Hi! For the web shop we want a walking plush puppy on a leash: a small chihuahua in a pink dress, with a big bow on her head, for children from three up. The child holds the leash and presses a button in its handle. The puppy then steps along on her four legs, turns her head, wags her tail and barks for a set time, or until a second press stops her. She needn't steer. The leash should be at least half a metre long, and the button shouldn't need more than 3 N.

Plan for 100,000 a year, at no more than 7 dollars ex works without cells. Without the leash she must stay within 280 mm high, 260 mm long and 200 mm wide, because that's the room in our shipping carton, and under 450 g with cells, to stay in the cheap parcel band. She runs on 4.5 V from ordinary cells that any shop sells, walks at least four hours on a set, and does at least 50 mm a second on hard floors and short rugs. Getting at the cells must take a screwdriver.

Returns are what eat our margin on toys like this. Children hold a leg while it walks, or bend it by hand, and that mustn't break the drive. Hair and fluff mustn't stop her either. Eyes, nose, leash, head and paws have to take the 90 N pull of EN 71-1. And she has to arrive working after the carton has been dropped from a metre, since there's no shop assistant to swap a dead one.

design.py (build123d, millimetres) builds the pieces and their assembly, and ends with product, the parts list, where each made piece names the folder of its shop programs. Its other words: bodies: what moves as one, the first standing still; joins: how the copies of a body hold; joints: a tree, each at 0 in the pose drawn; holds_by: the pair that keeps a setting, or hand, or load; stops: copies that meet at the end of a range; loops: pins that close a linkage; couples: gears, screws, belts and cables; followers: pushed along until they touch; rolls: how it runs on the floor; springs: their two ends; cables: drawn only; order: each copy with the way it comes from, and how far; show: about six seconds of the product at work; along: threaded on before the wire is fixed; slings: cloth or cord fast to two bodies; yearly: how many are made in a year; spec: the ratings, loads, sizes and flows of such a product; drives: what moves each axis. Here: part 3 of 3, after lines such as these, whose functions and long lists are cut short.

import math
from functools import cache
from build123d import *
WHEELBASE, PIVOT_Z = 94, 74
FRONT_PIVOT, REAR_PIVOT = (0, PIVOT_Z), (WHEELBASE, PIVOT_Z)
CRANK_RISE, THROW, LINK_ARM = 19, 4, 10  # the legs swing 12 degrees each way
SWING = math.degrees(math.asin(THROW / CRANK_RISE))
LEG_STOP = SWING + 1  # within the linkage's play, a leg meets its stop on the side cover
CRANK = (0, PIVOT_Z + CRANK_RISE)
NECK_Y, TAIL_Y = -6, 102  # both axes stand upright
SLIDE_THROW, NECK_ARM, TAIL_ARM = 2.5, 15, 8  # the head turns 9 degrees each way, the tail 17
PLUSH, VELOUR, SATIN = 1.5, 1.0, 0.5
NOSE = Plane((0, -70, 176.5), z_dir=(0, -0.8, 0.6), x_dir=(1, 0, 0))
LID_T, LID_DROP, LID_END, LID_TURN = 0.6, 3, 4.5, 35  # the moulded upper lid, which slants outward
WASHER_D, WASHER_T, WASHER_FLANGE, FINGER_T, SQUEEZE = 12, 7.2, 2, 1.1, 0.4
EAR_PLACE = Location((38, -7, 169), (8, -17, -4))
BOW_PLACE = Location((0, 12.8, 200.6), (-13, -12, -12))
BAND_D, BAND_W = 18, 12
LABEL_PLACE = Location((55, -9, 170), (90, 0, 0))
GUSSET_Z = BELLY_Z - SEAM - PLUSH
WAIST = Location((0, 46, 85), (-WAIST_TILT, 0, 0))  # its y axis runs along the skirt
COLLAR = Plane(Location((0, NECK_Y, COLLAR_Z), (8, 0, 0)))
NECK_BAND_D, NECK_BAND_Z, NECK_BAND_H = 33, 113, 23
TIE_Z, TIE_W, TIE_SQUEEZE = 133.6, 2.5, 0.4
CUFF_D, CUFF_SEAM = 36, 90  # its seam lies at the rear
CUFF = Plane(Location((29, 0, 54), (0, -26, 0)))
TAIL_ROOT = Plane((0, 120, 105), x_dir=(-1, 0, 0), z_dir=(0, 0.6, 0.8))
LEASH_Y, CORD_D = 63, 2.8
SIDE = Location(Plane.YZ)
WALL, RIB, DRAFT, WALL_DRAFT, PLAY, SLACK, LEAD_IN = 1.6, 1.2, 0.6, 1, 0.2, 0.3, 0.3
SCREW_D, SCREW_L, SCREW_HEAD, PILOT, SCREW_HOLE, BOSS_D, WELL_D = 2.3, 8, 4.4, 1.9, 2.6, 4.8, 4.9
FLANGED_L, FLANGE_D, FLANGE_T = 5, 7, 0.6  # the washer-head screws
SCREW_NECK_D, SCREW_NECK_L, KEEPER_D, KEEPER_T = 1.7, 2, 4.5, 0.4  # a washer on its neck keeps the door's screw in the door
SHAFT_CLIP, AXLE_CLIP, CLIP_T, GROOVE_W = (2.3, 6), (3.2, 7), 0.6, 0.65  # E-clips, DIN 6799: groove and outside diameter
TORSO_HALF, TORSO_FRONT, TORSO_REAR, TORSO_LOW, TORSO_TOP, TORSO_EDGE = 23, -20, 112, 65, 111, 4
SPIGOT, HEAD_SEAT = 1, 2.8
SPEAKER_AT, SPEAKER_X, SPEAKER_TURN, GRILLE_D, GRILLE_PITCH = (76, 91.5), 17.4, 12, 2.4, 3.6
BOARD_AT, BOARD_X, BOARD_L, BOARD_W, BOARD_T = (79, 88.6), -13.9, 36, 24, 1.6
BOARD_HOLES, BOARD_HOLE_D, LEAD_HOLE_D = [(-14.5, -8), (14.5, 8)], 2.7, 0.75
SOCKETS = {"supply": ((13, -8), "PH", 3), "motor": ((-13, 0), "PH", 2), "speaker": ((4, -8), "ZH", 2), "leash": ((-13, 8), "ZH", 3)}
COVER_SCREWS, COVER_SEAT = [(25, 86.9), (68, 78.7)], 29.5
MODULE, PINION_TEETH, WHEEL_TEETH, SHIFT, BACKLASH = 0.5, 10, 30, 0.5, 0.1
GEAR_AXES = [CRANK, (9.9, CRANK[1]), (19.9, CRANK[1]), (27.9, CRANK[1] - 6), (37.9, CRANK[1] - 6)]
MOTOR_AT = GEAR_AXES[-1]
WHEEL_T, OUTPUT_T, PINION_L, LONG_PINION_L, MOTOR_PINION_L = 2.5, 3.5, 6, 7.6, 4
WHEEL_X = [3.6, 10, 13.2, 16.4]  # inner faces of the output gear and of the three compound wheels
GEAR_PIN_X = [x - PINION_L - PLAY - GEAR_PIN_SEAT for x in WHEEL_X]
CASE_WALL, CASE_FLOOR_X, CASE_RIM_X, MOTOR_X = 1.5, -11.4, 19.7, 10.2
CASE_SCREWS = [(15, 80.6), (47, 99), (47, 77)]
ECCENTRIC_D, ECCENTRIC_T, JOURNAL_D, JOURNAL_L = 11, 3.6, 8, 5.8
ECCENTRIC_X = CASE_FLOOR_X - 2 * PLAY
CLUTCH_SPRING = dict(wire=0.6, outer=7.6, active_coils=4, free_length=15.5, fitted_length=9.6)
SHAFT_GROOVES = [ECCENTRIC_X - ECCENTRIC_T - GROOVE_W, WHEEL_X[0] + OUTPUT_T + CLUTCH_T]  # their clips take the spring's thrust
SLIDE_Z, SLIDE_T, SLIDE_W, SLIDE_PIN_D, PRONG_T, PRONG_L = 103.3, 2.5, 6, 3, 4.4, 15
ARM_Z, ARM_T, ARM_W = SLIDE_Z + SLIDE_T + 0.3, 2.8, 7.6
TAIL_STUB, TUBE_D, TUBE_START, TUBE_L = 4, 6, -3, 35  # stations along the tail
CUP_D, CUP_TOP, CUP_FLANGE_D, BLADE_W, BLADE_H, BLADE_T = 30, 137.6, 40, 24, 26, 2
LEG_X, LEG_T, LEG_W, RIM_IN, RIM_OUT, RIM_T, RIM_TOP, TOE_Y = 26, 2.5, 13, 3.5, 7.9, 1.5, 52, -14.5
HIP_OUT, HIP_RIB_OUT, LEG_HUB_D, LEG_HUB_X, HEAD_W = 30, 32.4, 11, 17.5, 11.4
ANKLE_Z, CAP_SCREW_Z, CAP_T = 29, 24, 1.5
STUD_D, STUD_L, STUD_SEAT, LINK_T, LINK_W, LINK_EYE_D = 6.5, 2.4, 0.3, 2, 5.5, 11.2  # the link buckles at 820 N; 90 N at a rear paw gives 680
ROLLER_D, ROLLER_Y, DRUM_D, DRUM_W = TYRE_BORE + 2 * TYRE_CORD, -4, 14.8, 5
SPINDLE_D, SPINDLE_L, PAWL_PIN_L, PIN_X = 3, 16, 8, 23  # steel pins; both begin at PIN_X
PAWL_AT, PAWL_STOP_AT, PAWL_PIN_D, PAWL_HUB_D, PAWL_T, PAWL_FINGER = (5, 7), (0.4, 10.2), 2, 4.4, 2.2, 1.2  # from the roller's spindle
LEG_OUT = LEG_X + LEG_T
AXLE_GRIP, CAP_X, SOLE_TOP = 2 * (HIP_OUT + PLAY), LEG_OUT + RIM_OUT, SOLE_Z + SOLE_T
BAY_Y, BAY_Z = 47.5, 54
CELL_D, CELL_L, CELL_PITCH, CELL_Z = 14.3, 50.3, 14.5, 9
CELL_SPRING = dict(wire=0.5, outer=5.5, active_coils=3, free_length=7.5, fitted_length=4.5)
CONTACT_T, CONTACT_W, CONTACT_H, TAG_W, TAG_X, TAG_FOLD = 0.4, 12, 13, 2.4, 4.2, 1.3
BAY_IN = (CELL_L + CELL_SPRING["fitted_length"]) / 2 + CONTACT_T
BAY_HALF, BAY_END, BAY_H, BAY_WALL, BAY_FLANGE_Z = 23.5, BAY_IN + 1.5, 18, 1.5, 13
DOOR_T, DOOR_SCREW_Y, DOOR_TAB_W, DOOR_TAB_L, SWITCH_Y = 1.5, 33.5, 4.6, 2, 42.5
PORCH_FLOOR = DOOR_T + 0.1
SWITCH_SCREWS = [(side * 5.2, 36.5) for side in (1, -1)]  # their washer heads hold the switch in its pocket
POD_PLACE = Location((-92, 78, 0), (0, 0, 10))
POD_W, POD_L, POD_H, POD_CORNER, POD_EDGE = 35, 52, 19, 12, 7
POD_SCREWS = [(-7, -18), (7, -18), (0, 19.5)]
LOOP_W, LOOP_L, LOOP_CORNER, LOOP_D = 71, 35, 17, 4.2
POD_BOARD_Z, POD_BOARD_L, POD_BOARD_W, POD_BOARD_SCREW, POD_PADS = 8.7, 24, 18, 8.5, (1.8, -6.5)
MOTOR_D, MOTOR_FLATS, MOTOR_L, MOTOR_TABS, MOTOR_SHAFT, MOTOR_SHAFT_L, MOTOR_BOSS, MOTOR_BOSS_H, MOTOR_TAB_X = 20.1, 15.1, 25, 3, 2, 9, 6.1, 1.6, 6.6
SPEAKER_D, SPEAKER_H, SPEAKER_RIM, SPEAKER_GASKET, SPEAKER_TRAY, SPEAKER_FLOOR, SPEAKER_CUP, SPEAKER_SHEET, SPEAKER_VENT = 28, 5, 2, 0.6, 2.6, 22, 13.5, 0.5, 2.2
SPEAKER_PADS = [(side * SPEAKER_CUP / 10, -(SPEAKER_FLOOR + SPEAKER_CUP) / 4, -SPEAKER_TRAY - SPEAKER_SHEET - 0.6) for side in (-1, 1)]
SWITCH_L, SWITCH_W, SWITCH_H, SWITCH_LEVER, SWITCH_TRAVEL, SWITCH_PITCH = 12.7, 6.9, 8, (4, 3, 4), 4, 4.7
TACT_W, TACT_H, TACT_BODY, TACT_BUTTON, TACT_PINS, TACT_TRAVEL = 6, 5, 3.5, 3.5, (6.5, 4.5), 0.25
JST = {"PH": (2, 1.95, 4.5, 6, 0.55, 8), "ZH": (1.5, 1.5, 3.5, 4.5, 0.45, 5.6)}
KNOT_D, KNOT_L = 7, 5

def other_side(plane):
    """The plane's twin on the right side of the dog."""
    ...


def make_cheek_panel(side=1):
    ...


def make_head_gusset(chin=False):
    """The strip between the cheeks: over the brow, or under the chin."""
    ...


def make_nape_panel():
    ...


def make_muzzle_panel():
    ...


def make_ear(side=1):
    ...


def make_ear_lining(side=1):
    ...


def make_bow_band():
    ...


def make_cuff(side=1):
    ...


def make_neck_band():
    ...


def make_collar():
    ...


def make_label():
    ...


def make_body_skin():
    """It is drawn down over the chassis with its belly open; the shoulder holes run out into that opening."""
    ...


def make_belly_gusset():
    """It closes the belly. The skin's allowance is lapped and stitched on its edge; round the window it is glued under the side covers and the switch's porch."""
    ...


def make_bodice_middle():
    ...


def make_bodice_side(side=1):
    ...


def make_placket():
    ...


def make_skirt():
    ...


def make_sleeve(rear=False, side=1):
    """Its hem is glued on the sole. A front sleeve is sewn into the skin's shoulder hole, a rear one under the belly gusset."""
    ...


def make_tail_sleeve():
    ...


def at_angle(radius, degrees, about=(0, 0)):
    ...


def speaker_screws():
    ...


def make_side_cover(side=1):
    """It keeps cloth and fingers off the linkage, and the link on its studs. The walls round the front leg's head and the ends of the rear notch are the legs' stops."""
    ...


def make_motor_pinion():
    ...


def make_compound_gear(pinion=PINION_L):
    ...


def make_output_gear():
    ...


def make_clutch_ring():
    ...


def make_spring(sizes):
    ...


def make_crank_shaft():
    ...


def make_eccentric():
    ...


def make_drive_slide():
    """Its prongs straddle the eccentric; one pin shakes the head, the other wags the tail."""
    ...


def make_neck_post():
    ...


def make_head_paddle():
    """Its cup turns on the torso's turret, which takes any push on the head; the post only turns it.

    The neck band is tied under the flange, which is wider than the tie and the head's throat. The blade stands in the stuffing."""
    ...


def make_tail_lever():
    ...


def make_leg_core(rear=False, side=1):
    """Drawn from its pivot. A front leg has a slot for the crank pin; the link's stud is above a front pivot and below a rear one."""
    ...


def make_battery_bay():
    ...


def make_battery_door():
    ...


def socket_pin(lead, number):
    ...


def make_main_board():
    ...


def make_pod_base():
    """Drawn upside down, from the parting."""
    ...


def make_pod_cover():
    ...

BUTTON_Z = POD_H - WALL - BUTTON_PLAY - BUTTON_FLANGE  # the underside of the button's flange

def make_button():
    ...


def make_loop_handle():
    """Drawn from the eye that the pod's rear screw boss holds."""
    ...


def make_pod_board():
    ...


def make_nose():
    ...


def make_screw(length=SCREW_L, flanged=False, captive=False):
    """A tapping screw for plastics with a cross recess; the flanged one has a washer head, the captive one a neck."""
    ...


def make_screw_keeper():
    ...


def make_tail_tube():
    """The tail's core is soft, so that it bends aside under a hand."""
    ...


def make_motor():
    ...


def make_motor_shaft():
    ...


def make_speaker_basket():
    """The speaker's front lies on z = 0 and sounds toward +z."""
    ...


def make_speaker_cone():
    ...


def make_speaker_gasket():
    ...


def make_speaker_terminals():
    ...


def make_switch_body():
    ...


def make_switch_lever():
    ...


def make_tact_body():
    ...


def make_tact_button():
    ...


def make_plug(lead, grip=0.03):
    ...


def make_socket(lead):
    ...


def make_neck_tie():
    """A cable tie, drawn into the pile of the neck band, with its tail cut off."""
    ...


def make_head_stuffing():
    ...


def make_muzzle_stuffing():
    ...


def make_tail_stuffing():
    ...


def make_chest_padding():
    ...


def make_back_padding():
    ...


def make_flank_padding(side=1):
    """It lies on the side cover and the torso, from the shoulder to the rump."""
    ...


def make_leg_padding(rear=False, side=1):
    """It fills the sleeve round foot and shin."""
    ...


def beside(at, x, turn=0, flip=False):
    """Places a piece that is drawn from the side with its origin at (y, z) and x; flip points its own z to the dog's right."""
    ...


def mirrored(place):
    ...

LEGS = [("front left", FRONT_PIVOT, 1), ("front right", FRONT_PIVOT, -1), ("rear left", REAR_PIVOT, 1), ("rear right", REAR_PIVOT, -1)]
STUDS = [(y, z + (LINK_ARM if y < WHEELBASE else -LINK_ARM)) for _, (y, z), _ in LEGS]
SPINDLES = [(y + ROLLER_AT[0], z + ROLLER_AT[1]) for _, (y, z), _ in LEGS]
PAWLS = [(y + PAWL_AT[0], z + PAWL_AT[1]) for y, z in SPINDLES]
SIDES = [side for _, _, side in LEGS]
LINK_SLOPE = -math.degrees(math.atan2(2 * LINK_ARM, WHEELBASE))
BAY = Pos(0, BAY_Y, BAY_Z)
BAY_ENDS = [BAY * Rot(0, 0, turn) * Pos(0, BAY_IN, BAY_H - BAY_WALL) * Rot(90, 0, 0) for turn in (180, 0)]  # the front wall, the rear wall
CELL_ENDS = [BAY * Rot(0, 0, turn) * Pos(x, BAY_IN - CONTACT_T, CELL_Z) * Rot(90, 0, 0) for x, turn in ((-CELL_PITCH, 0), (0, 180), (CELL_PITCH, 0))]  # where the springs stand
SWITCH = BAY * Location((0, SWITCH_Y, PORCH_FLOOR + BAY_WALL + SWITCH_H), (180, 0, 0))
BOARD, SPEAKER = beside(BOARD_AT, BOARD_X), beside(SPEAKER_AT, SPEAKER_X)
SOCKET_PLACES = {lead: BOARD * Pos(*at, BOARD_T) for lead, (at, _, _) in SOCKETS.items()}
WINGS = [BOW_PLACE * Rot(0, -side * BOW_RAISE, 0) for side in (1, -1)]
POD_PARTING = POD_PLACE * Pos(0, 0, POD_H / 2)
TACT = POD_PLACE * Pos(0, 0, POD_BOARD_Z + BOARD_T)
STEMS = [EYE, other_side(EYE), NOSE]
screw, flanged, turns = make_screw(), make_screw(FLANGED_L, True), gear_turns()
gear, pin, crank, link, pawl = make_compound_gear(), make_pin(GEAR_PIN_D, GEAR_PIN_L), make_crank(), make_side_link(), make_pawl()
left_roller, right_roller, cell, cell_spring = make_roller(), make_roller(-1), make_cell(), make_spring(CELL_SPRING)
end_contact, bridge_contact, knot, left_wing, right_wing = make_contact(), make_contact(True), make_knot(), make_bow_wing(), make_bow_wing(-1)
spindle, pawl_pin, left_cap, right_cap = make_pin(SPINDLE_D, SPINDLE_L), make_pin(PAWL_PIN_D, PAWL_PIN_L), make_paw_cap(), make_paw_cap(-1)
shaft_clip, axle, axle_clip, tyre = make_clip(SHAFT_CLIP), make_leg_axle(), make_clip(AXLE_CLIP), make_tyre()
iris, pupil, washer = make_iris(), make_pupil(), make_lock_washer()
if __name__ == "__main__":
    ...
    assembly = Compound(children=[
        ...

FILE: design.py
        *[beside(at, CASE_RIM_X + CASE_WALL) * screw for at in CASE_SCREWS],  # Gearbox screw
        beside(MOTOR_AT, MOTOR_X, 90) * make_motor(),  # Motor-1
        beside(MOTOR_AT, MOTOR_X) * make_motor_shaft(),  # Motor shaft-1
        beside(MOTOR_AT, MOTOR_X + MOTOR_SHAFT_L - MOTOR_PINION_L, turns[4]) * make_motor_pinion(),  # Motor pinion-1
        *[beside(GEAR_AXES[k], WHEEL_X[k], turns[k]) * gear for k in (3, 2)],  # Compound gear
        beside(GEAR_AXES[1], WHEEL_X[1], turns[1]) * make_compound_gear(LONG_PINION_L),  # Long compound gear-1
        *[beside(GEAR_AXES[k], GEAR_PIN_X[k]) * pin for k in (3, 2, 1)],  # Gear pin
        beside(CRANK, 0) * make_crank_shaft(),  # Crank shaft-1
        beside(CRANK, WHEEL_X[0]) * make_output_gear(),  # Output gear-1
        beside(CRANK, WHEEL_X[0] + OUTPUT_T) * make_clutch_ring(),  # Clutch ring-1
        beside(CRANK, ECCENTRIC_X + JOURNAL_L) * make_spring(CLUTCH_SPRING),  # Clutch spring-1
        beside(CRANK, ECCENTRIC_X) * make_eccentric(),  # Eccentric-1
        *[beside(CRANK, x + (GROOVE_W - CLIP_T) / 2) * shaft_clip for x in SHAFT_GROOVES],  # Shaft clip
        *[beside(CRANK, 0, 180 * right, right) * crank for right in (False, True)],  # Crank
        Pos(0, 0, SLIDE_Z) * make_drive_slide(),  # Drive slide-1
        Pos(0, NECK_Y, ARM_Z) * make_neck_post(),  # Neck post-1
        Pos(0, NECK_Y, NECK_BAND_Z) * make_head_paddle(),  # Head paddle-1
        Pos(0, NECK_Y, CUP_TOP) * screw,  # Neck screw-1
        SIDE * make_tail_lever(),  # Tail lever-1

        TAIL_ROOT.offset(TUBE_START).location * make_tail_tube(),  # Tail tube-1
        beside(FRONT_PIVOT, 0) * make_leg_core(),  # Front left leg-1
        beside(FRONT_PIVOT, 0) * make_leg_core(False, -1),  # Front right leg-1
        beside(REAR_PIVOT, 0) * make_leg_core(True),  # Rear left leg-1
        beside(REAR_PIVOT, 0) * make_leg_core(True, -1),  # Rear right leg-1
        *[beside(at, -AXLE_GRIP / 2) * axle for at in (FRONT_PIVOT, REAR_PIVOT)],  # Leg axle
        *[beside(at, (AXLE_GRIP + GROOVE_W - CLIP_T) / 2, turn) * axle_clip for at, turn in ((FRONT_PIVOT, 90), (REAR_PIVOT, 0))],  # Axle clip
        *[beside(STUDS[0], side * (HIP_OUT + (STUD_SEAT + STUD_L) / 2) - LINK_T / 2, LINK_SLOPE) * link for side in (1, -1)],  # Side link
        SIDE * make_side_cover(),  # Left side cover-1
        SIDE * make_side_cover(-1),  # Right side cover-1
        *[beside(at, side * (COVER_SEAT + WALL), 0, side < 0) * screw for side in (1, -1) for at in COVER_SCREWS],  # Cover screw
        *[beside(at, side * PIN_X, 0, side < 0) * spindle for at, side in zip(SPINDLES, SIDES)],  # Spindle
        *[beside(at, side * PIN_X, 0, side < 0) * pawl_pin for at, side in zip(PAWLS, SIDES)],  # Pawl pin
        *[beside(at, LEG_OUT + PLAY) * left_roller for at in SPINDLES[::2]],  # Left roller
        *[beside(at, -LEG_OUT - PLAY) * right_roller for at in SPINDLES[1::2]],  # Right roller
        *[beside(at, side * (CAP_X - PLAY - DRUM_W / 2)) * tyre for at, side in zip(SPINDLES, SIDES)],  # Tyre
        *[beside(at, side * (LEG_OUT + PLAY + PAWL_T / 2) - PAWL_T / 2) * pawl for at, side in zip(PAWLS, SIDES)],  # Pawl
        *[beside(at, 0) * left_cap for at in (FRONT_PIVOT, REAR_PIVOT)],  # Left paw cap
        *[beside(at, 0) * right_cap for at in (FRONT_PIVOT, REAR_PIVOT)],  # Right paw cap
        *[beside((y, CAP_SCREW_Z), side * (CAP_X + CAP_T), 0, side < 0) * screw for _, (y, _), side in LEGS],  # Roller screw
        BAY * make_battery_bay(),  # Battery bay-1
        BAY * make_battery_door(),  # Battery door-1
        BAY * Location((0, DOOR_SCREW_Y, 0.1), (180, 0, 0)) * make_screw(captive=True),  # Door screw-1
        BAY * Pos(0, DOOR_SCREW_Y, PORCH_FLOOR) * make_screw_keeper(),  # Screw keeper-1
        *[end * Pos(CELL_PITCH, 0, 0) * end_contact for end in BAY_ENDS],  # End contact
        *[end * Pos(-CELL_PITCH / 2, 0, 0) * bridge_contact for end in BAY_ENDS],  # Bridge contact
        *[end * cell_spring for end in CELL_ENDS],  # Contact spring
        *[end * Pos(0, 0, CELL_SPRING["fitted_length"]) * cell for end in CELL_ENDS],  # Cell
        SWITCH * make_switch_body(),  # Power switch-1
        SWITCH * make_switch_lever(),  # Power switch lever-1
        *[BAY * Pos(*at, PORCH_FLOOR + BAY_WALL + SWITCH_H) * flanged for at in SWITCH_SCREWS],  # Switch screw
        BOARD * make_main_board(),  # Main board-1
        *[BOARD * Pos(*at, BOARD_T) * screw for at in BOARD_HOLES],  # Board screw
        SOCKET_PLACES["supply"] * make_socket("supply"),  # Supply socket-1
        SOCKET_PLACES["motor"] * make_socket("motor"),  # Socket-1
        SOCKET_PLACES["speaker"] * make_socket("speaker"),  # Speaker socket-1
        SOCKET_PLACES["leash"] * make_socket("leash"),  # Leash socket-1
        SOCKET_PLACES["supply"] * make_plug("supply"),  # Supply plug-1
        SOCKET_PLACES["motor"] * make_plug("motor"),  # Plug-1
        SOCKET_PLACES["speaker"] * make_plug("speaker"),  # Speaker plug-1
        SOCKET_PLACES["leash"] * make_plug("leash"),  # Leash plug-1
        SPEAKER * make_speaker_basket(),  # Speaker basket-1
        SPEAKER * make_speaker_cone(),  # Speaker cone-1
        SPEAKER * make_speaker_gasket(),  # Speaker gasket-1
        SPEAKER * make_speaker_terminals(),  # Speaker terminals-1
        *[beside(at, SPEAKER_X - SPEAKER_GASKET - SPEAKER_SHEET, 0, True) * flanged for at in speaker_screws()],  # Speaker screw
        Pos(0, LEASH_Y, TORSO_TOP - WALL - 0.1 - KNOT_L) * knot,  # Cord knot-1
        POD_PARTING * Location((0, WALL + 0.2 - POD_L / 2, 0), (-90, 0, 0)) * knot,  # Cord knot-2
        POD_PARTING * Rot(0, 180, 0) * make_pod_base(),  # Pod base-1
        POD_PARTING * make_pod_cover(),  # Pod cover-1
        *[POD_PARTING * Location((*at, SPIGOT - HEAD_SEAT - LOOP_D / 4), (180, 0, 0)) * screw for at in POD_SCREWS],  # Pod screw
        POD_PARTING * Pos(*POD_SCREWS[2]) * make_loop_handle(),  # Loop handle-1
        POD_PLACE * Pos(0, 0, BUTTON_Z) * make_button(),  # Button-1
        POD_PLACE * Pos(0, 0, POD_BOARD_Z) * make_pod_board(),  # Pod board-1
        *[TACT * Pos(x, 0, 0) * screw for x in (-POD_BOARD_SCREW, POD_BOARD_SCREW)],  # Pod board screw
        TACT * make_tact_body(),  # Tactile switch-1
        TACT * make_tact_button(),  # Tactile switch button-1
        Location() * make_cheek_panel(),  # Left cheek panel-1
        Location() * make_cheek_panel(-1),  # Right cheek panel-1
        Location() * make_head_gusset(),  # Brow panel-1
        Location() * make_head_gusset(True),  # Chin panel-1
        Location() * make_nape_panel(),  # Nape panel-1
        Location() * make_muzzle_panel(),  # Muzzle panel-1
        Location() * make_head_stuffing(),  # Head stuffing-1
        Location() * make_muzzle_stuffing(),  # Muzzle stuffing-1
        *[plane.location * Rot(0, 0, turn) * iris for plane, turn in zip(STEMS, (-LID_TURN, LID_TURN))],  # Iris
        *[plane.location * pupil for plane in STEMS[:2]],  # Pupil
        NOSE.location * make_nose(),  # Nose-1
        *[plane.offset(SQUEEZE - PLUSH).location * washer for plane in STEMS],  # Lock washer
        EAR_PLACE * make_ear(),  # Left ear-1
        mirrored(EAR_PLACE) * make_ear(-1),  # Right ear-1
        EAR_PLACE * make_ear_lining(),  # Left ear lining-1
        mirrored(EAR_PLACE) * make_ear_lining(-1),  # Right ear lining-1
        *[place * left_wing for place in (WINGS[0], WINGS[1] * Rot(0, 0, 180))],  # Left bow wing
        *[place * right_wing for place in (WINGS[1], WINGS[0] * Rot(0, 0, 180))],  # Right bow wing
        BOW_PLACE * Rot(0, 90, 0) * Pos(0, 0, -BAND_W / 2) * make_bow_band(),  # Bow band-1
        LABEL_PLACE * make_label(),  # Care label-1
        Location((0, NECK_Y, NECK_BAND_Z), (0, 0, 90)) * make_neck_band(),  # Neck band-1
        Pos(0, NECK_Y, TIE_Z) * make_neck_tie(),  # Neck tie-1
        Location() * make_body_skin(),  # Body skin-1
        Pos(0, 0, GUSSET_Z) * make_belly_gusset(),  # Belly gusset-1
        Location() * make_chest_padding(),  # Chest padding-1
        Location() * make_back_padding(),  # Back padding-1
        Location() * make_flank_padding(),  # Left flank padding-1
        Location() * make_flank_padding(-1),  # Right flank padding-1
        Location() * make_leg_padding(),  # Front left padding-1
        Location() * make_leg_padding(False, -1),  # Front right padding-1
        Pos(0, WHEELBASE, 0) * make_leg_padding(True),  # Rear left padding-1
        Pos(0, WHEELBASE, 0) * make_leg_padding(True, -1),  # Rear right padding-1
        Location() * make_sleeve(),  # Front left sleeve-1
        Location() * make_sleeve(False, -1),  # Front right sleeve-1
        Pos(0, WHEELBASE, 0) * make_sleeve(True),  # Rear left sleeve-1
        Pos(0, WHEELBASE, 0) * make_sleeve(True, -1),  # Rear right sleeve-1
        TAIL_ROOT.location * make_tail_sleeve(),  # Tail sleeve-1
        TAIL_ROOT.location * make_tail_stuffing(),  # Tail stuffing-1
        Location() * make_bodice_middle(),  # Bodice middle-1
        Location() * make_bodice_side(),  # Left bodice side-1
        Location() * make_bodice_side(-1),  # Right bodice side-1
        Location() * make_placket(),  # Placket-1
        COLLAR.location * Rot(0, 0, -90) * make_collar(),  # Collar-1
        CUFF.location * Rot(0, 0, CUFF_SEAM) * make_cuff(),  # Cuff-1
        other_side(CUFF).location * Rot(0, 0, 180 - CUFF_SEAM) * make_cuff(-1),  # Right cuff-1
        WAIST * make_skirt(),  # Skirt-1
    ])


# ---- The product
BEIGE, BLUSH, PINK, ROSE, BROWN = "#d8b59e", "#f0c0b0", "#dc4a86", "#d67aa2", "#a05420"
SHAKE, WAG = (math.degrees(math.atan(SLIDE_THROW / arm)) for arm in (NECK_ARM, TAIL_ARM))
PAWL_LIFT = 20
MOTOR, LOUDSPEAKER = "small brushed DC motor 130, 3.7 V, 13000 rpm", "small loudspeaker 28 x 5, 32 ohm, 0.25 W"
X, Y, Z = (1, 0, 0), (0, 1, 0), (0, 0, 1)
LEFT, RIGHT, AHEAD, BEHIND, ABOVE, BELOW = X, (-1, 0, 0), (0, -1, 0), Y, Z, (0, 0, -1)


def made(material, finish, *names, **more):
    return {name: {"folder": name.lower().replace(" ", "_"), "material": material, "finish": finish, **more} for name in names}


def bought(what, material, finish, *names, **more):
    return {name: {"bought": what, "material": material, "finish": finish, **more} for name in names}


def copies(name, count):
    return [f"{name}-{k + 1}" for k in range(count)]


def ones(*names):
    return [f"{name}-1" for name in names]


def tapping_thread(start, end):
    return [{"male": True, "d": SCREW_D, "pitch": -0.9, "from": [0, 0, -start], "to": [0, 0, -end]}]


def point(place, *at):
    return tuple((place * Pos(*at)).position)


def way(place, direction):
    return tuple((place * Pos(*direction)).position - place.position)


def hinge(name, on, at, axis=X, swing=None, **more):
    """A joint that has the name of the body that it moves."""
    return {"name": name, "type": "hinge", "on": on, "moves": name, "at": at, "axis": axis, **({"range": [-swing, swing]} if swing else {}), **more}


def cable(d, finish, *points):
    """It runs smoothly through the points, all of which the frame carries."""
    ends = [Vector(p) for p in (points[0], *points, points[-1])]
    ways = [((b - a).normalized() if a != b else Vector()) + ((c - b).normalized() if b != c else Vector()) for a, b, c in zip(ends, ends[1:], ends[2:])]
    return {"d": d, "finish": finish, "through": [["frame", p, tuple(w.normalized())] for p, w in zip(points, ways)]}


def pole(lead, pin, out=0):
    """Where a lead leaves its plug."""
    (_, y), series, _ = SOCKETS[lead]
    return point(BOARD, socket_pin(lead, pin)[0], y, BOARD_T + JST[series][-1] + out)


def service_loop(pin):
    """One and a half turns of a speaker lead, stowed between speaker and board, so that the shells can lie side by side with the plug in."""
    return [(9.5 - 0.9 * k + 0.6 * pin, *at_angle(7.5 + 1.3 * pin, 280 + 60 * k, (81, 90))) for k in range(1, 11)]


def put(names, direction, travel=40, **more):
    return {"put": [names] if isinstance(names, str) else names, "from": direction, "travel": travel, **more}


def dress(*names, how="opened"):
    """Cloth is opened at a seam, drawn over what it covers and sewn shut."""
    return [{"put": [name], "in_place": how} for name in names]


def group(name, first, *steps):
    return {"group": name, "steps": [{"put": [first] if isinstance(first, str) else first}, *steps]}


LEG_NAMES = [name for name, _, _ in LEGS]
LEG_CORES = ones(*[f"{name.capitalize()} leg" for name in LEG_NAMES])
SLEEVES = ones(*[f"{name.capitalize()} sleeve" for name in LEG_NAMES])
LEG_PADS = ones(*[f"{name.capitalize()} padding" for name in LEG_NAMES])
PAW_CAPS = ["Left paw cap-1", "Right paw cap-1", "Left paw cap-2", "Right paw cap-2"]
COVERS, FLANK_PADS = ones("Left side cover", "Right side cover"), ones("Left flank padding", "Right flank padding")
SOCKET_NAMES, PLUG_NAMES = ones("Supply socket", "Socket", "Speaker socket", "Leash socket"), ones("Supply plug", "Plug", "Speaker plug", "Leash plug")
BOW_PANELS = ["Left bow wing-1", "Right bow wing-2", "Right bow wing-1", "Left bow wing-2"]  # front and back of each wing
ROLLERS = ["Left roller-1", "Right roller-1", "Left roller-2", "Right roller-2"]
STEM_PIECES = ["Pupil-1", "Pupil-2", "Nose-1"]
HEAD_PANELS = ["Left cheek panel", "Right cheek panel", "Brow panel", "Chin panel", "Nape panel", "Muzzle panel"]
HEAD_CLOTH = ones(*HEAD_PANELS, "Left ear", "Right ear", "Left ear lining", "Right ear lining", "Bow band", "Care label", "Neck band") + BOW_PANELS
COMPOUND_GEARS = [*copies("Compound gear", 2), "Long compound gear-1"]
POD_UP, POD_DOWN = way(POD_PLACE, ABOVE), way(POD_PLACE, BELOW)

TAG_Z, TAG_Y = BAY_Z + BAY_H + 0.9, BAY_IN + 0.5
PLUS_TAG, MINUS_TAG = (-CELL_PITCH - TAG_X, BAY_Y - TAG_Y, TAG_Z), (CELL_PITCH + TAG_X, BAY_Y + TAG_Y, TAG_Z)
SWITCH_PINS = [point(SWITCH, x, 0, -3) for x in (0, SWITCH_PITCH)]
MOTOR_TAGS = [(MOTOR_X - MOTOR_L - MOTOR_TABS, MOTOR_AT[0], MOTOR_AT[1] + z) for z in (-MOTOR_TAB_X, MOTOR_TAB_X)]
SPEAKER_TAGS = [point(SPEAKER, x, y, z - 0.2) for x, y, z in SPEAKER_PADS]
CORD_IN_TORSO, CORD_IN_POD = (0, LEASH_Y, TORSO_TOP - WALL - KNOT_L), point(POD_PARTING, 0, WALL + KNOT_L - POD_L / 2, 0)
LEASH = [
    CORD_IN_TORSO, (0, LEASH_Y, 114), (0, LEASH_Y, 123), (2, 69, 139), (-5, 83, 149), (-21, 88, 145), (-34, 78, 135), (-43, 65, 128), (-66, 45, 121), (-84, 30, 110), (-93, 19, 96),
    (-96, 11, 80), (-94, 4, 65), (-87, -3, 50), (-75, -10, 37), (-64, -15, 25), (-62, -23, 14), (-68, -31, 8), (-80, -37, 4), (-89, -38, 7), (-92, -37, 16), (-88, -35, 25),
    (-77, -40, 32), (-64, -44, 31), (-57, -41, 20), (-63, -36, 10), (-77, -37, 9), (-88, -45, 10), (-98, -48, 14), (-104, -43, 20), (-102, -33, 24), (-94, -26, 19), (-88, -26, 8),
    (-80, -32, 3), (-70, -33, 2), (-60, -24, 3), (-60, -6, 2), (-72, 23, 3), point(POD_PARTING, 0, -POD_L / 2 - 10, -1), point(POD_PARTING, 0, -POD_L / 2, 0), CORD_IN_POD,
]

product = {
    "name": "Walking plush puppy on a leash",
    "yearly": 100000,
    "pieces": {
        **made("ABS", "white plastic", "Right torso shell", "Left torso shell", "Gearbox case", "Gearbox lid", "Neck post", "Head paddle", "Battery bay", "Battery door"),
        **made("ABS", "white plastic", "Left side cover", "Right side cover"),
        **made("PA6-GF30", BEIGE + " plastic", "Front left leg", "Front right leg", "Rear left leg", "Rear right leg"),
        **made("ABS", BEIGE + " plastic", "Left paw cap", "Right paw cap"),
        **made("acetal (POM)", "white plastic", "Motor pinion", "Compound gear", "Long compound gear", "Output gear", "Clutch ring", "Eccentric", "Crank"),
        **made("acetal (POM)", "white plastic", "Drive slide", "Left roller", "Right roller", "Pawl"),
        **made("PP", "white plastic", "Tail lever"),
        **made("PA6", "white plastic", "Lock washer"),
        **made("ABS", BROWN + " plastic", "Pod base", "Pod cover", "Button"),
        **made("TPU", BROWN + " plastic", "Loop handle"),
        **made("ABS", "#7a4028 plastic", "Iris"),
        **made("ABS", "black plastic", "Pupil", "Nose"),
        **made("steel C45", "steel", "Crank shaft"),
        **made("bolt steel 23MnB4", "zinc steel", "Leg axle"),
        **made("steel DC01", "zinc steel", "Side link"),
        **made("spring steel", "steel", "Clutch spring"),
        **made("spring steel", "nickel", "Contact spring"),
        **made("steel DC01", "nickel", "End contact", "Bridge contact", set=True),
        **made("FR4", "green", "Main board", "Pod board"),
        **made("fabric", BEIGE + " fabric", *HEAD_PANELS, "Left ear", "Right ear", "Neck band", "Body skin", "Belly gusset", "Tail sleeve"),
        **made("fabric", BEIGE + " fabric", "Front left sleeve", "Front right sleeve", "Rear left sleeve", "Rear right sleeve"),
        **made("fabric", BLUSH + " fabric", "Left ear lining", "Right ear lining"),
        **made("fabric", PINK + " fabric", "Left bow wing", "Right bow wing", "Bow band", "Cuff", "Right cuff", "Skirt"),
        **made("fabric", ROSE + " fabric", "Bodice middle", "Left bodice side", "Right bodice side", "Placket", "Collar"),
        **made("fabric", "#cfd0d4 fabric", "Care label"),
        **{name: {"bought": "TAPPING 2.3x8"} for name in ("Torso screw", "Gearbox screw", "Neck screw", "Board screw", "Cover screw", "Roller screw", "Pod screw", "Pod board screw")},
        **bought("washer-head tapping screw 2.3x5", "steel", "zinc steel", "Switch screw", "Speaker screw", threads=tapping_thread(0, FLANGED_L)),
        **bought("captive tapping screw 2.3x8 with a necked shank", "steel", "zinc steel", "Door screw", threads=tapping_thread(SCREW_NECK_L, SCREW_L)),
        **bought("retaining washer for a captive screw, 1.9 x 4.5 x 0.4", "PA6", "white plastic", "Screw keeper", flexible=True),
        "Shaft clip": {"bought": "DIN6799 2.3"},
        "Axle clip": {"bought": "DIN6799 3.2"},
        "Tyre": {"bought": "ORING 12x2.5"},
        **bought("soft polyurethane tube 6 x 4, cut to 35", "TPU", "white plastic", "Tail tube"),
        "Gear pin": {"bought": "ISO2338 2x16"},
        "Pawl pin": {"bought": "ISO2338 2x8"},
        "Spindle": {"bought": "ISO2338 3x16"},
        "Cell": {"bought": "CELL AA"},
        **bought(MOTOR, "steel", "zinc steel", "Motor", grams=16.6),
        **bought(MOTOR, "steel", "steel", "Motor shaft", grams=0.3),
        **bought(LOUDSPEAKER, "zinc steel", "zinc steel", "Speaker basket", grams=5.2),
        **bought(LOUDSPEAKER, "polyester film", "black", "Speaker cone", grams=0.16, flexible=True),
        **bought(LOUDSPEAKER, "grey board", "grey", "Speaker gasket", grams=0.08),
        **bought(LOUDSPEAKER, "epoxy board with solder pads", "green", "Speaker terminals", grams=0.03),
        **bought("slide switch SPDT, 12.7 x 6.9, 4 mm travel, lever 4, 3 A", "PA6", "black plastic", "Power switch", "Power switch lever"),
        **bought("tactile switch 6 x 6 x 5, through-hole, 1.6 N", "PA6", "black plastic", "Tactile switch", "Tactile switch button"),
        **bought("JST PH header B2B-PH-K, 2 poles, 2 A", "PA6", "white plastic", "Socket"),
        **bought("JST PH plug PHR-2, 2 poles, 2 A", "PA6", "white plastic", "Plug"),
        **bought("JST PH header B3B-PH-K, 3 poles, 2 A", "PA6", "white plastic", "Supply socket"),
        **bought("JST PH plug PHR-3, 3 poles, 2 A", "PA6", "white plastic", "Supply plug"),
        **bought("JST ZH header B2B-ZR, 2 poles, 1 A", "PA6", "white plastic", "Speaker socket"),
        **bought("JST ZH plug ZHR-2, 2 poles, 1 A", "PA6", "white plastic", "Speaker plug"),
        **bought("JST ZH header B3B-ZR, 3 poles, 1 A", "PA6", "white plastic", "Leash socket"),
        **bought("JST ZH plug ZHR-3, 3 poles, 1 A", "PA6", "white plastic", "Leash plug"),
        **bought("overhand knot in the two-core PVC leash cord 2.8", "PVC", BROWN + " plastic", "Cord knot"),
        **bought("cable tie 2.5 x 150", "PA6", "white plastic", "Neck tie", flexible=True),
        **bought("hollow fibre filling", "polyester fibre", "white", "Head stuffing", grams=17),
        **bought("hollow fibre filling", "polyester fibre", "white", "Muzzle stuffing", grams=2.4),
        **bought("polyester wadding", "non-woven fabric", "white fabric", "Tail stuffing", grams=0.4),
        **bought("polyester wadding", "non-woven fabric", "white fabric", "Chest padding", "Back padding", grams=0.9),
        **bought("polyester wadding", "non-woven fabric", "white fabric", "Left flank padding", "Right flank padding", grams=2.5),
        **bought("polyester wadding", "non-woven fabric", "white fabric", *[f"{name.capitalize()} padding" for name in LEG_NAMES], grams=0.4),
    },
    "bodies": {
        "frame": ones("Right torso shell", "Left torso shell"),
        "crank": [*ones("Crank shaft", "Output gear", "Clutch ring", "Clutch spring", "Eccentric"), *copies("Shaft clip", 2), *copies("Crank", 2)],
        "rotor": ones("Motor shaft", "Motor pinion"),
        **{f"gear {k + 1}": [gear] for k, gear in enumerate(COMPOUND_GEARS)},
        **{f"{name} leg": [LEG_CORES[k], SLEEVES[k], LEG_PADS[k], PAW_CAPS[k], *[f"{piece}-{k + 1}" for piece in ("Spindle", "Pawl pin", "Roller screw")]] for k, name in enumerate(LEG_NAMES)},
        **{f"{name} roller": [ROLLERS[k], f"Tyre-{k + 1}"] for k, name in enumerate(LEG_NAMES)},
        **{f"{name} pawl": [f"Pawl-{k + 1}"] for k, name in enumerate(LEG_NAMES)},
        "left link": ["Side link-1"],
        "right link": ["Side link-2"],
        "slide": ["Drive slide-1"],
        "head": [*ones("Neck post", "Head paddle", "Neck screw", "Neck tie", "Head stuffing", "Muzzle stuffing", "Nose"), *HEAD_CLOTH, *copies("Iris", 2), *copies("Pupil", 2), *copies("Lock washer", 3)],
        "tail": ones("Tail lever", "Tail tube", "Tail sleeve", "Tail stuffing"),
        "button": ones("Button", "Tactile switch button"),
        "switch": ["Power switch lever-1"],
    },
    "joins": [
        ["Motor pinion-1", "Motor shaft-1", "press"],  # it holds nine times the stall torque, and the lid keeps it from creeping off
        # The hexagon carries the torque; the clips keep ring and eccentric in place, and the front legs the cranks
        *[[name, "Crank shaft-1", "press"] for name in ("Clutch ring-1", "Eccentric-1", "Crank-1", "Crank-2")],
        *[[name, "Gearbox case-1", "press"] for name in copies("Gear pin", 3)],
        *[[clip, "Crank shaft-1", "snap"] for clip in copies("Shaft clip", 2)],
        *[[clip, axle, "snap"] for clip, axle in zip(copies("Axle clip", 2), copies("Leg axle", 2))],
        ["Tail tube-1", "Tail lever-1", "press"],  # over a barb
        ["Tail stuffing-1", "Tail tube-1", "glue"],
        *[[name, "Battery bay-1", "stake"] for name in copies("End contact", 2) + copies("Bridge contact", 2)],  # by their folded tags
        *[[spring, contact, "solder"] for spring, contact in zip(copies("Contact spring", 3), ("Bridge contact-2", "Bridge contact-1", "End contact-2"))],
        *[[f"{pin}-{k + 1}", core, "press"] for k, core in enumerate(LEG_CORES) for pin in ("Spindle", "Pawl pin")],
        *[[name, "Main board-1", "solder"] for name in SOCKET_NAMES],
        *[[plug, socket, "press"] for plug, socket in zip(PLUG_NAMES, SOCKET_NAMES)],
        ["Tactile switch-1", "Pod board-1", "solder"],
        *[[washer, stem, "snap"] for washer, stem in zip(copies("Lock washer", 3), STEM_PIECES)],
        ["Neck tie-1", "Neck band-1", "tie"],
        ["Neck band-1", "Head paddle-1", "tie"],  # by the same cable tie, under the flange of the cup
        *[["Belly gusset-1", name, "glue"] for name in ("Battery bay-1", *COVERS)],
        *[[padding, core, "glue"] for padding, core in zip(FLANK_PADS + LEG_PADS, COVERS + LEG_CORES)],
        *[[name, panel, "glue"] for name, panel in (ones("Nose", "Muzzle panel"), ("Iris-1", "Left cheek panel-1"), ("Iris-2", "Right cheek panel-1"))],  # against turning; the lock washers take the pull
        *[[name, "Right torso shell-1", "glue"] for name in ones("Chest padding", "Back padding")],
        # The dress is tacked to the skin at the neck
        *[[*ones(*pair), "sew"] for pair in (
            ("Brow panel", "Nape panel"), ("Muzzle panel", "Brow panel"), ("Neck band", "Chin panel"), ("Neck band", "Nape panel"), ("Bow band", "Nape panel"), ("Care label", "Left ear"),
            ("Belly gusset", "Body skin"), ("Bodice middle", "Body skin"), ("Placket", "Bodice middle"), ("Collar", "Bodice middle"), ("Skirt", "Bodice middle"),
        )],
        *[[*ones(*pair), "sew"] for side in ("Left", "Right") for pair in (
            *[(f"{side} cheek panel", name) for name in HEAD_PANELS[2:]],
            ("Neck band", f"{side} cheek panel"), (f"{side} ear", "Nape panel"), (f"{side} ear lining", f"{side} ear"), (f"{side} bodice side", "Bodice middle"), ("Skirt", f"{side} bodice side"),
        )],
        *[[panel, "Bow band-1", "sew"] for panel in BOW_PANELS],
        *[[front, back, "sew"] for front, back in zip(BOW_PANELS[::2], BOW_PANELS[1::2])],
        ["Cuff-1", "Left bodice side-1", "sew"],
        ["Right cuff-1", "Right bodice side-1", "sew"],
        # The cover is sewn shut all round; the give of the knit in sleeves and neck band takes the swing
        *[[sleeve, core, "glue"] for sleeve, core in zip(SLEEVES, LEG_CORES)],
        *[[name, "Body skin-1", "sew"] for name in (*SLEEVES[:2], "Neck band-1", "Tail sleeve-1")],
        *[[name, "Belly gusset-1", "sew"] for name in SLEEVES[2:]],
    ],
    "joints": [
        hinge("crank", "frame", (0, *CRANK)),
        *[hinge(name, "frame", (0, *at)) for name, at in zip(("gear 3", "gear 2", "gear 1", "rotor"), GEAR_AXES[1:])],
        *[hinge(f"{name} leg", "frame", (side * LEG_X, *at), swing=LEG_STOP) for name, at, side in LEGS],
        *[hinge(f"{name} link", f"front {name} leg", (side * HIP_OUT, *STUDS[0]), swing=SWING + 3) for name, side in (("left", 1), ("right", -1))],
        *[hinge(f"{name} roller", f"{name} leg", (side * LEG_OUT, *at)) for name, at, side in zip(LEG_NAMES, SPINDLES, SIDES)],
        *[hinge(f"{name} pawl", f"{name} leg", (side * LEG_OUT, *at), range=[-PAWL_LIFT, 2]) for name, at, side in zip(LEG_NAMES, PAWLS, SIDES)],
        {"name": "slide", "type": "slide", "on": "frame", "moves": "slide", "at": (-TAIL_ARM, 0, SLIDE_Z), "axis": Y, "range": [-SLIDE_THROW, SLIDE_THROW]},
        hinge("head", "frame", (0, NECK_Y, ARM_Z), Z, SHAKE),
        hinge("tail", "frame", (0, TAIL_Y, ARM_Z), Z, WAG),
        {"name": "button", "type": "slide", "on": "frame", "moves": "button", "at": point(TACT, 0, 0, 0), "axis": POD_DOWN, "range": [0, TACT_TRAVEL], "holds_by": ones("Tactile switch", "Tactile switch button")},
        {"name": "switch", "type": "slide", "on": "frame", "moves": "switch", "at": point(SWITCH, 0, 0, SWITCH_H), "axis": X, "range": [0, SWITCH_TRAVEL], "holds_by": ones("Power switch", "Power switch lever")},
    ],
    "stops": [{"joint": f"{name} pawl", "at": -PAWL_LIFT, "between": [f"Pawl-{k + 1}", LEG_CORES[k]]} for k, name in enumerate(LEG_NAMES)],
    "loops": [
        *[{"between": [f"front {name} leg", "crank"], "type": "slot", "at": (side * LEG_X, CRANK[0], CRANK[1] + side * THROW), "axis": X, "along": Z} for name, side in (("left", 1), ("right", -1))],
        *[{"between": [f"{name} link", f"rear {name} leg"], "at": (side * HIP_OUT, *STUDS[2]), "axis": X} for name, side in (("left", 1), ("right", -1))],
        {"between": ["slide", "crank"], "type": "slot", "at": (ECCENTRIC_X, CRANK[0], CRANK[1] + SLIDE_THROW), "axis": X, "along": Z},
        {"between": ["head", "slide"], "type": "slot", "at": (-NECK_ARM, NECK_Y, ARM_Z), "axis": Z, "along": X},
        {"between": ["tail", "slide"], "type": "slot", "at": (-TAIL_ARM, TAIL_Y, ARM_Z), "axis": Z, "along": X},
    ],
    "couples": [
        {"follows": follows, "drive": drive, "ratio": -WHEEL_TEETH / PINION_TEETH, "between": between}
        for follows, drive, between in (
            ("gear 3", "crank", ["Long compound gear-1", "Output gear-1"]), ("gear 2", "gear 3", ["Compound gear-2", "Long compound gear-1"]),
            ("gear 1", "gear 2", ["Compound gear-1", "Compound gear-2"]), ("rotor", "gear 1", ["Motor pinion-1", "Compound gear-1"]),
        )
    ],
    "followers": [{"joint": f"{name} pawl", "between": [f"Pawl-{k + 1}", ROLLERS[k]], "toward": 1} for k, name in enumerate(LEG_NAMES)],
    # At 3.7 V the motor gives 0.7 mN m at 10500 rpm, through 81 to 1 at 65%. Walking asks half of that; the clutch limits the peak.
    "drives": [{"joint": "crank", "by": ones("Motor", "Motor shaft"), "rated": 0.037, "peak": 0.058, "speed": 780}],
    "rolls": {"along": AHEAD, "wheels": [[f"{name} roller", tyre] for name, tyre in zip(LEG_NAMES, copies("Tyre", 4))]},
    "slings": [["Tail sleeve-1", "tail", "frame"], ["Neck band-1", "head", "frame"], *[[sleeve, f"{name} leg", "frame"] for sleeve, name in zip(SLEEVES, LEG_NAMES)]],
    "springs": [
        {"copy": "Clutch spring-1", "from": ["crank", (ECCENTRIC_X + JOURNAL_L, *CRANK)], "to": ["crank", (WHEEL_X[0], *CRANK)]},
        *[{"copy": f"Contact spring-{k + 1}", "from": ["frame", point(end, 0, 0, 0)], "to": ["frame", point(end, 0, 0, CELL_SPRING["fitted_length"])]} for k, end in enumerate(CELL_ENDS)],
    ],
    # One rail, 4.5 V from three AA cells: 0.3 A walking, 0.55 A when the clutch slips, 1.05 A as the motor starts. The slide switch, a resettable fuse and a MOSFET against reversed cells lie in its plus lead.
    # Motor: low-side MOSFET with a flyback diode, pulsed to about 2.7 V for 100 turns of the crank a minute, through the motor plug. Speaker: a second MOSFET, through the speaker plug.
    # Leash button: an input of the controller, through the two cores of the cord. A press starts a timed run and a second press stops it.
    "cables": [
        cable(CORD_D, BROWN + " plastic", *LEASH),
        cable(1.1, "red plastic", PLUS_TAG, (-19, 26, 74), (-19, 56, 73.5), (-17, 74, 73.5), (-12, 82, 73.5), (-5, 86, 72.5), SWITCH_PINS[0]),
        cable(1.1, "red plastic", SWITCH_PINS[1], (5.5, 88, 72.5), (4.5, 88.5, 77.5), pole("supply", 1, 4), pole("supply", 1)),
        cable(1.1, "black plastic", MINUS_TAG, (14, 82, 75.5), (8, 91, 79), pole("supply", 3, 5), pole("supply", 3)),
        cable(1.1, "red plastic", MOTOR_TAGS[0], (-19.3, 44, 82), (-17, 52, 85), (-9, 55, 86), (1, 55, 86), (7, 61, 87), pole("motor", 2, 5), pole("motor", 2)),
        cable(1.1, "black plastic", MOTOR_TAGS[1], (-19.3, 44, 92), (-17, 52, 90), (-9, 55, 90), (-1, 55, 90), (4, 60, 89), pole("motor", 1, 3.5), pole("motor", 1)),
        *[cable(0.9, "yellow plastic", tag, *service_loop(pin), pole("speaker", pin, 3), pole("speaker", pin)) for pin, tag in zip((1, 2), SPEAKER_TAGS)],
        *[cable(0.9, "white plastic", CORD_IN_TORSO, (-0.5, LEASH_Y + 1.2 * pin - 0.5, 99.5), pole("leash", pin)) for pin in (1, 2)],
        *[cable(0.9, "white plastic", CORD_IN_POD, point(TACT, x, -13, 1), point(TACT, x, POD_PADS[1] - 2, 1.2), point(TACT, x, POD_PADS[1], 0.3)) for x in (-POD_PADS[0], POD_PADS[0])],
    ],
    "order": [
        group("motor", ones("Motor", "Motor shaft"), put("Motor pinion-1", LEFT)),
        group("shaft", "Crank shaft-1", put("Shaft clip-2", AHEAD, 10), *[put(name, RIGHT) for name in ones("Clutch ring", "Output gear", "Clutch spring")]),

        group(
            "gearbox", "Gearbox case-1", put(copies("Gear pin", 3), LEFT), put("@motor", LEFT), put("@shaft", LEFT, 50), put("Eccentric-1", RIGHT), put("Shaft clip-1", AHEAD, 20),
            *[put(name, LEFT) for name in (*COMPOUND_GEARS[::-1], "Gearbox lid-1")], put(copies("Gearbox screw", 3), LEFT),
        ),
        group("board", "Main board-1", put(SOCKET_NAMES, LEFT)),
        group("slide", "Drive slide-1", put(ones("Neck post", "Tail lever"), ABOVE)),
        group("front contact", "Bridge contact-1", put("Contact spring-2", BEHIND)),
        group("rear contact", "Bridge contact-2", put("Contact spring-1", AHEAD)),
        group("minus contact", "End contact-2", put("Contact spring-3", AHEAD)),
        group("bay", "Battery bay-1", *[put(name, BELOW) for name in ("End contact-1", "@front contact", "@rear contact", "@minus contact")], put(ones("Power switch", "Power switch lever"), ABOVE), put(copies("Switch screw", 2), ABOVE)),
        group("door", "Battery door-1", put("Screw keeper-1", ABOVE, 10)),
        group("left shell", "Left torso shell-1", put(ones("Speaker basket", "Speaker cone", "Speaker gasket", "Speaker terminals"), RIGHT), put(copies("Speaker screw", 2), RIGHT)),
        *[group(f"{name} roller", ROLLERS[k], put(f"Tyre-{k + 1}", (SIDES[k], 0, 0))) for k, name in enumerate(LEG_NAMES)],
        *[
            group(f"{name} leg", LEG_CORES[k], *[put(piece, (SIDES[k], 0, 0)) for piece in ([f"Spindle-{k + 1}", f"Pawl pin-{k + 1}"], f"Pawl-{k + 1}", f"@{name} roller", PAW_CAPS[k], f"Roller screw-{k + 1}")])
            for k, name in enumerate(LEG_NAMES)
        ],
        group(
            "face", "Brow panel-1", put("Left cheek panel-1", LEFT), put("Right cheek panel-1", RIGHT), put("Chin panel-1", BELOW),
            *[put(f"{name}-{k + 1}", tuple(STEMS[k].z_dir)) for k in (0, 1) for name in ("Iris", "Pupil")],
            *[put(f"Lock washer-{k + 1}", tuple(-STEMS[k].z_dir), 10) for k in (0, 1)],
        ),
        group("muzzle", "Muzzle panel-1", put("Nose-1", tuple(NOSE.z_dir)), put("Lock washer-3", tuple(-NOSE.z_dir), 10), put("Muzzle stuffing-1", BEHIND)),
        group("head", "@face", put("@muzzle", AHEAD)),
        {"put": ["Right torso shell-1"]},
        *[put(names, LEFT, 60) for names in ("@board", copies("Board screw", 2), "@slide", "@bay", "@gearbox", PLUG_NAMES, "Cord knot-1", "@left shell", copies("Torso screw", 5))],
        put("Head paddle-1", ABOVE),
        put("Neck screw-1", ABOVE),
        *[put(name, direction) for k, direction in enumerate((LEFT, RIGHT)) for name in (f"Crank-{k + 1}", f"@{LEG_NAMES[k]} leg", f"@{LEG_NAMES[k + 2]} leg")],
        put(copies("Leg axle", 2), RIGHT, 70),
        put("Axle clip-1", BELOW, path=[[0, 0, -7], [15, 0, 0]]),
        put("Axle clip-2", AHEAD, 15),
        *[put(names, direction) for k, direction in enumerate((LEFT, RIGHT)) for names in (f"Side link-{k + 1}", COVERS[k], copies("Cover screw", 4)[2 * k : 2 * k + 2], FLANK_PADS[k])],
        put("Chest padding-1", AHEAD),
        put("Back padding-1", ABOVE),
        *[put(name, tuple(TAIL_ROOT.z_dir), 70) for name in ones("Tail tube", "Tail stuffing")],
        *dress(*LEG_PADS, how="wound"),
        *dress(*SLEEVES, *ones("Body skin", "Belly gusset", "Tail sleeve", "Neck band")),
        *dress("Neck tie-1", how="tied"),  # in the open, before head and collar cover it
        put("Head stuffing-1", ABOVE, 60),
        put("@head", AHEAD, 60),
        *dress(*ones("Nape panel", "Left ear", "Right ear", "Left ear lining", "Right ear lining", "Care label")),
        *dress(*ones("Bodice middle", "Left bodice side", "Right bodice side", "Placket", "Collar", "Skirt", "Cuff", "Right cuff")),
        *dress("Bow band-1", *BOW_PANELS),
        # The cord's bare end has been threaded through padding, skin and bodice; only now is it knotted, soldered and shut into the pod
        group("pod board", "Pod board-1", put(ones("Tactile switch", "Tactile switch button"), POD_UP)),
        group("pod cover", "Pod cover-1", put(ones("Button", "Loop handle"), POD_DOWN)),
        group("pod", "Pod base-1", put("@pod board", POD_UP), put([*copies("Pod board screw", 2), "Cord knot-2"], POD_UP), put("@pod cover", POD_UP), put(copies("Pod screw", 3), POD_DOWN)),
        put("@pod", RIGHT),
        *[put(cell, BELOW, 30) for cell in copies("Cell", 3)],
        put("@door", BELOW, path=[[0, 2.5, 0], [0, 0, -20]]),
        put("Door screw-1", BELOW, 20),
    ],
    "show": [
        {"move": {"switch": SWITCH_TRAVEL}, "seconds": 0.4},
        {"move": {"button": TACT_TRAVEL}, "seconds": 0.2},
        {"move": {"button": 0}, "seconds": 0.2},
        {"move": {"crank": 2880, "roll": 440}, "seconds": 4.8, "steady": True},  # two steps of 27.5 to a turn of the crank
    ],
    "spec": {
        "grams": 400,
        "volts": 4.5,
        "size": [None, None, 250],
        # The tension test of EN 71-1 on eyes, nose, leash and head
        "loads": [
            *[{"on": name, "newtons": 90, "way": tuple(plane.z_dir)} for name, plane in zip(STEM_PIECES, STEMS)],
            {"on": "Cord knot-1", "newtons": 90, "way": ABOVE},
            *[{"on": "Head paddle-1", "newtons": 90, "way": direction} for direction in (ABOVE, LEFT)],
        ],
    },
}
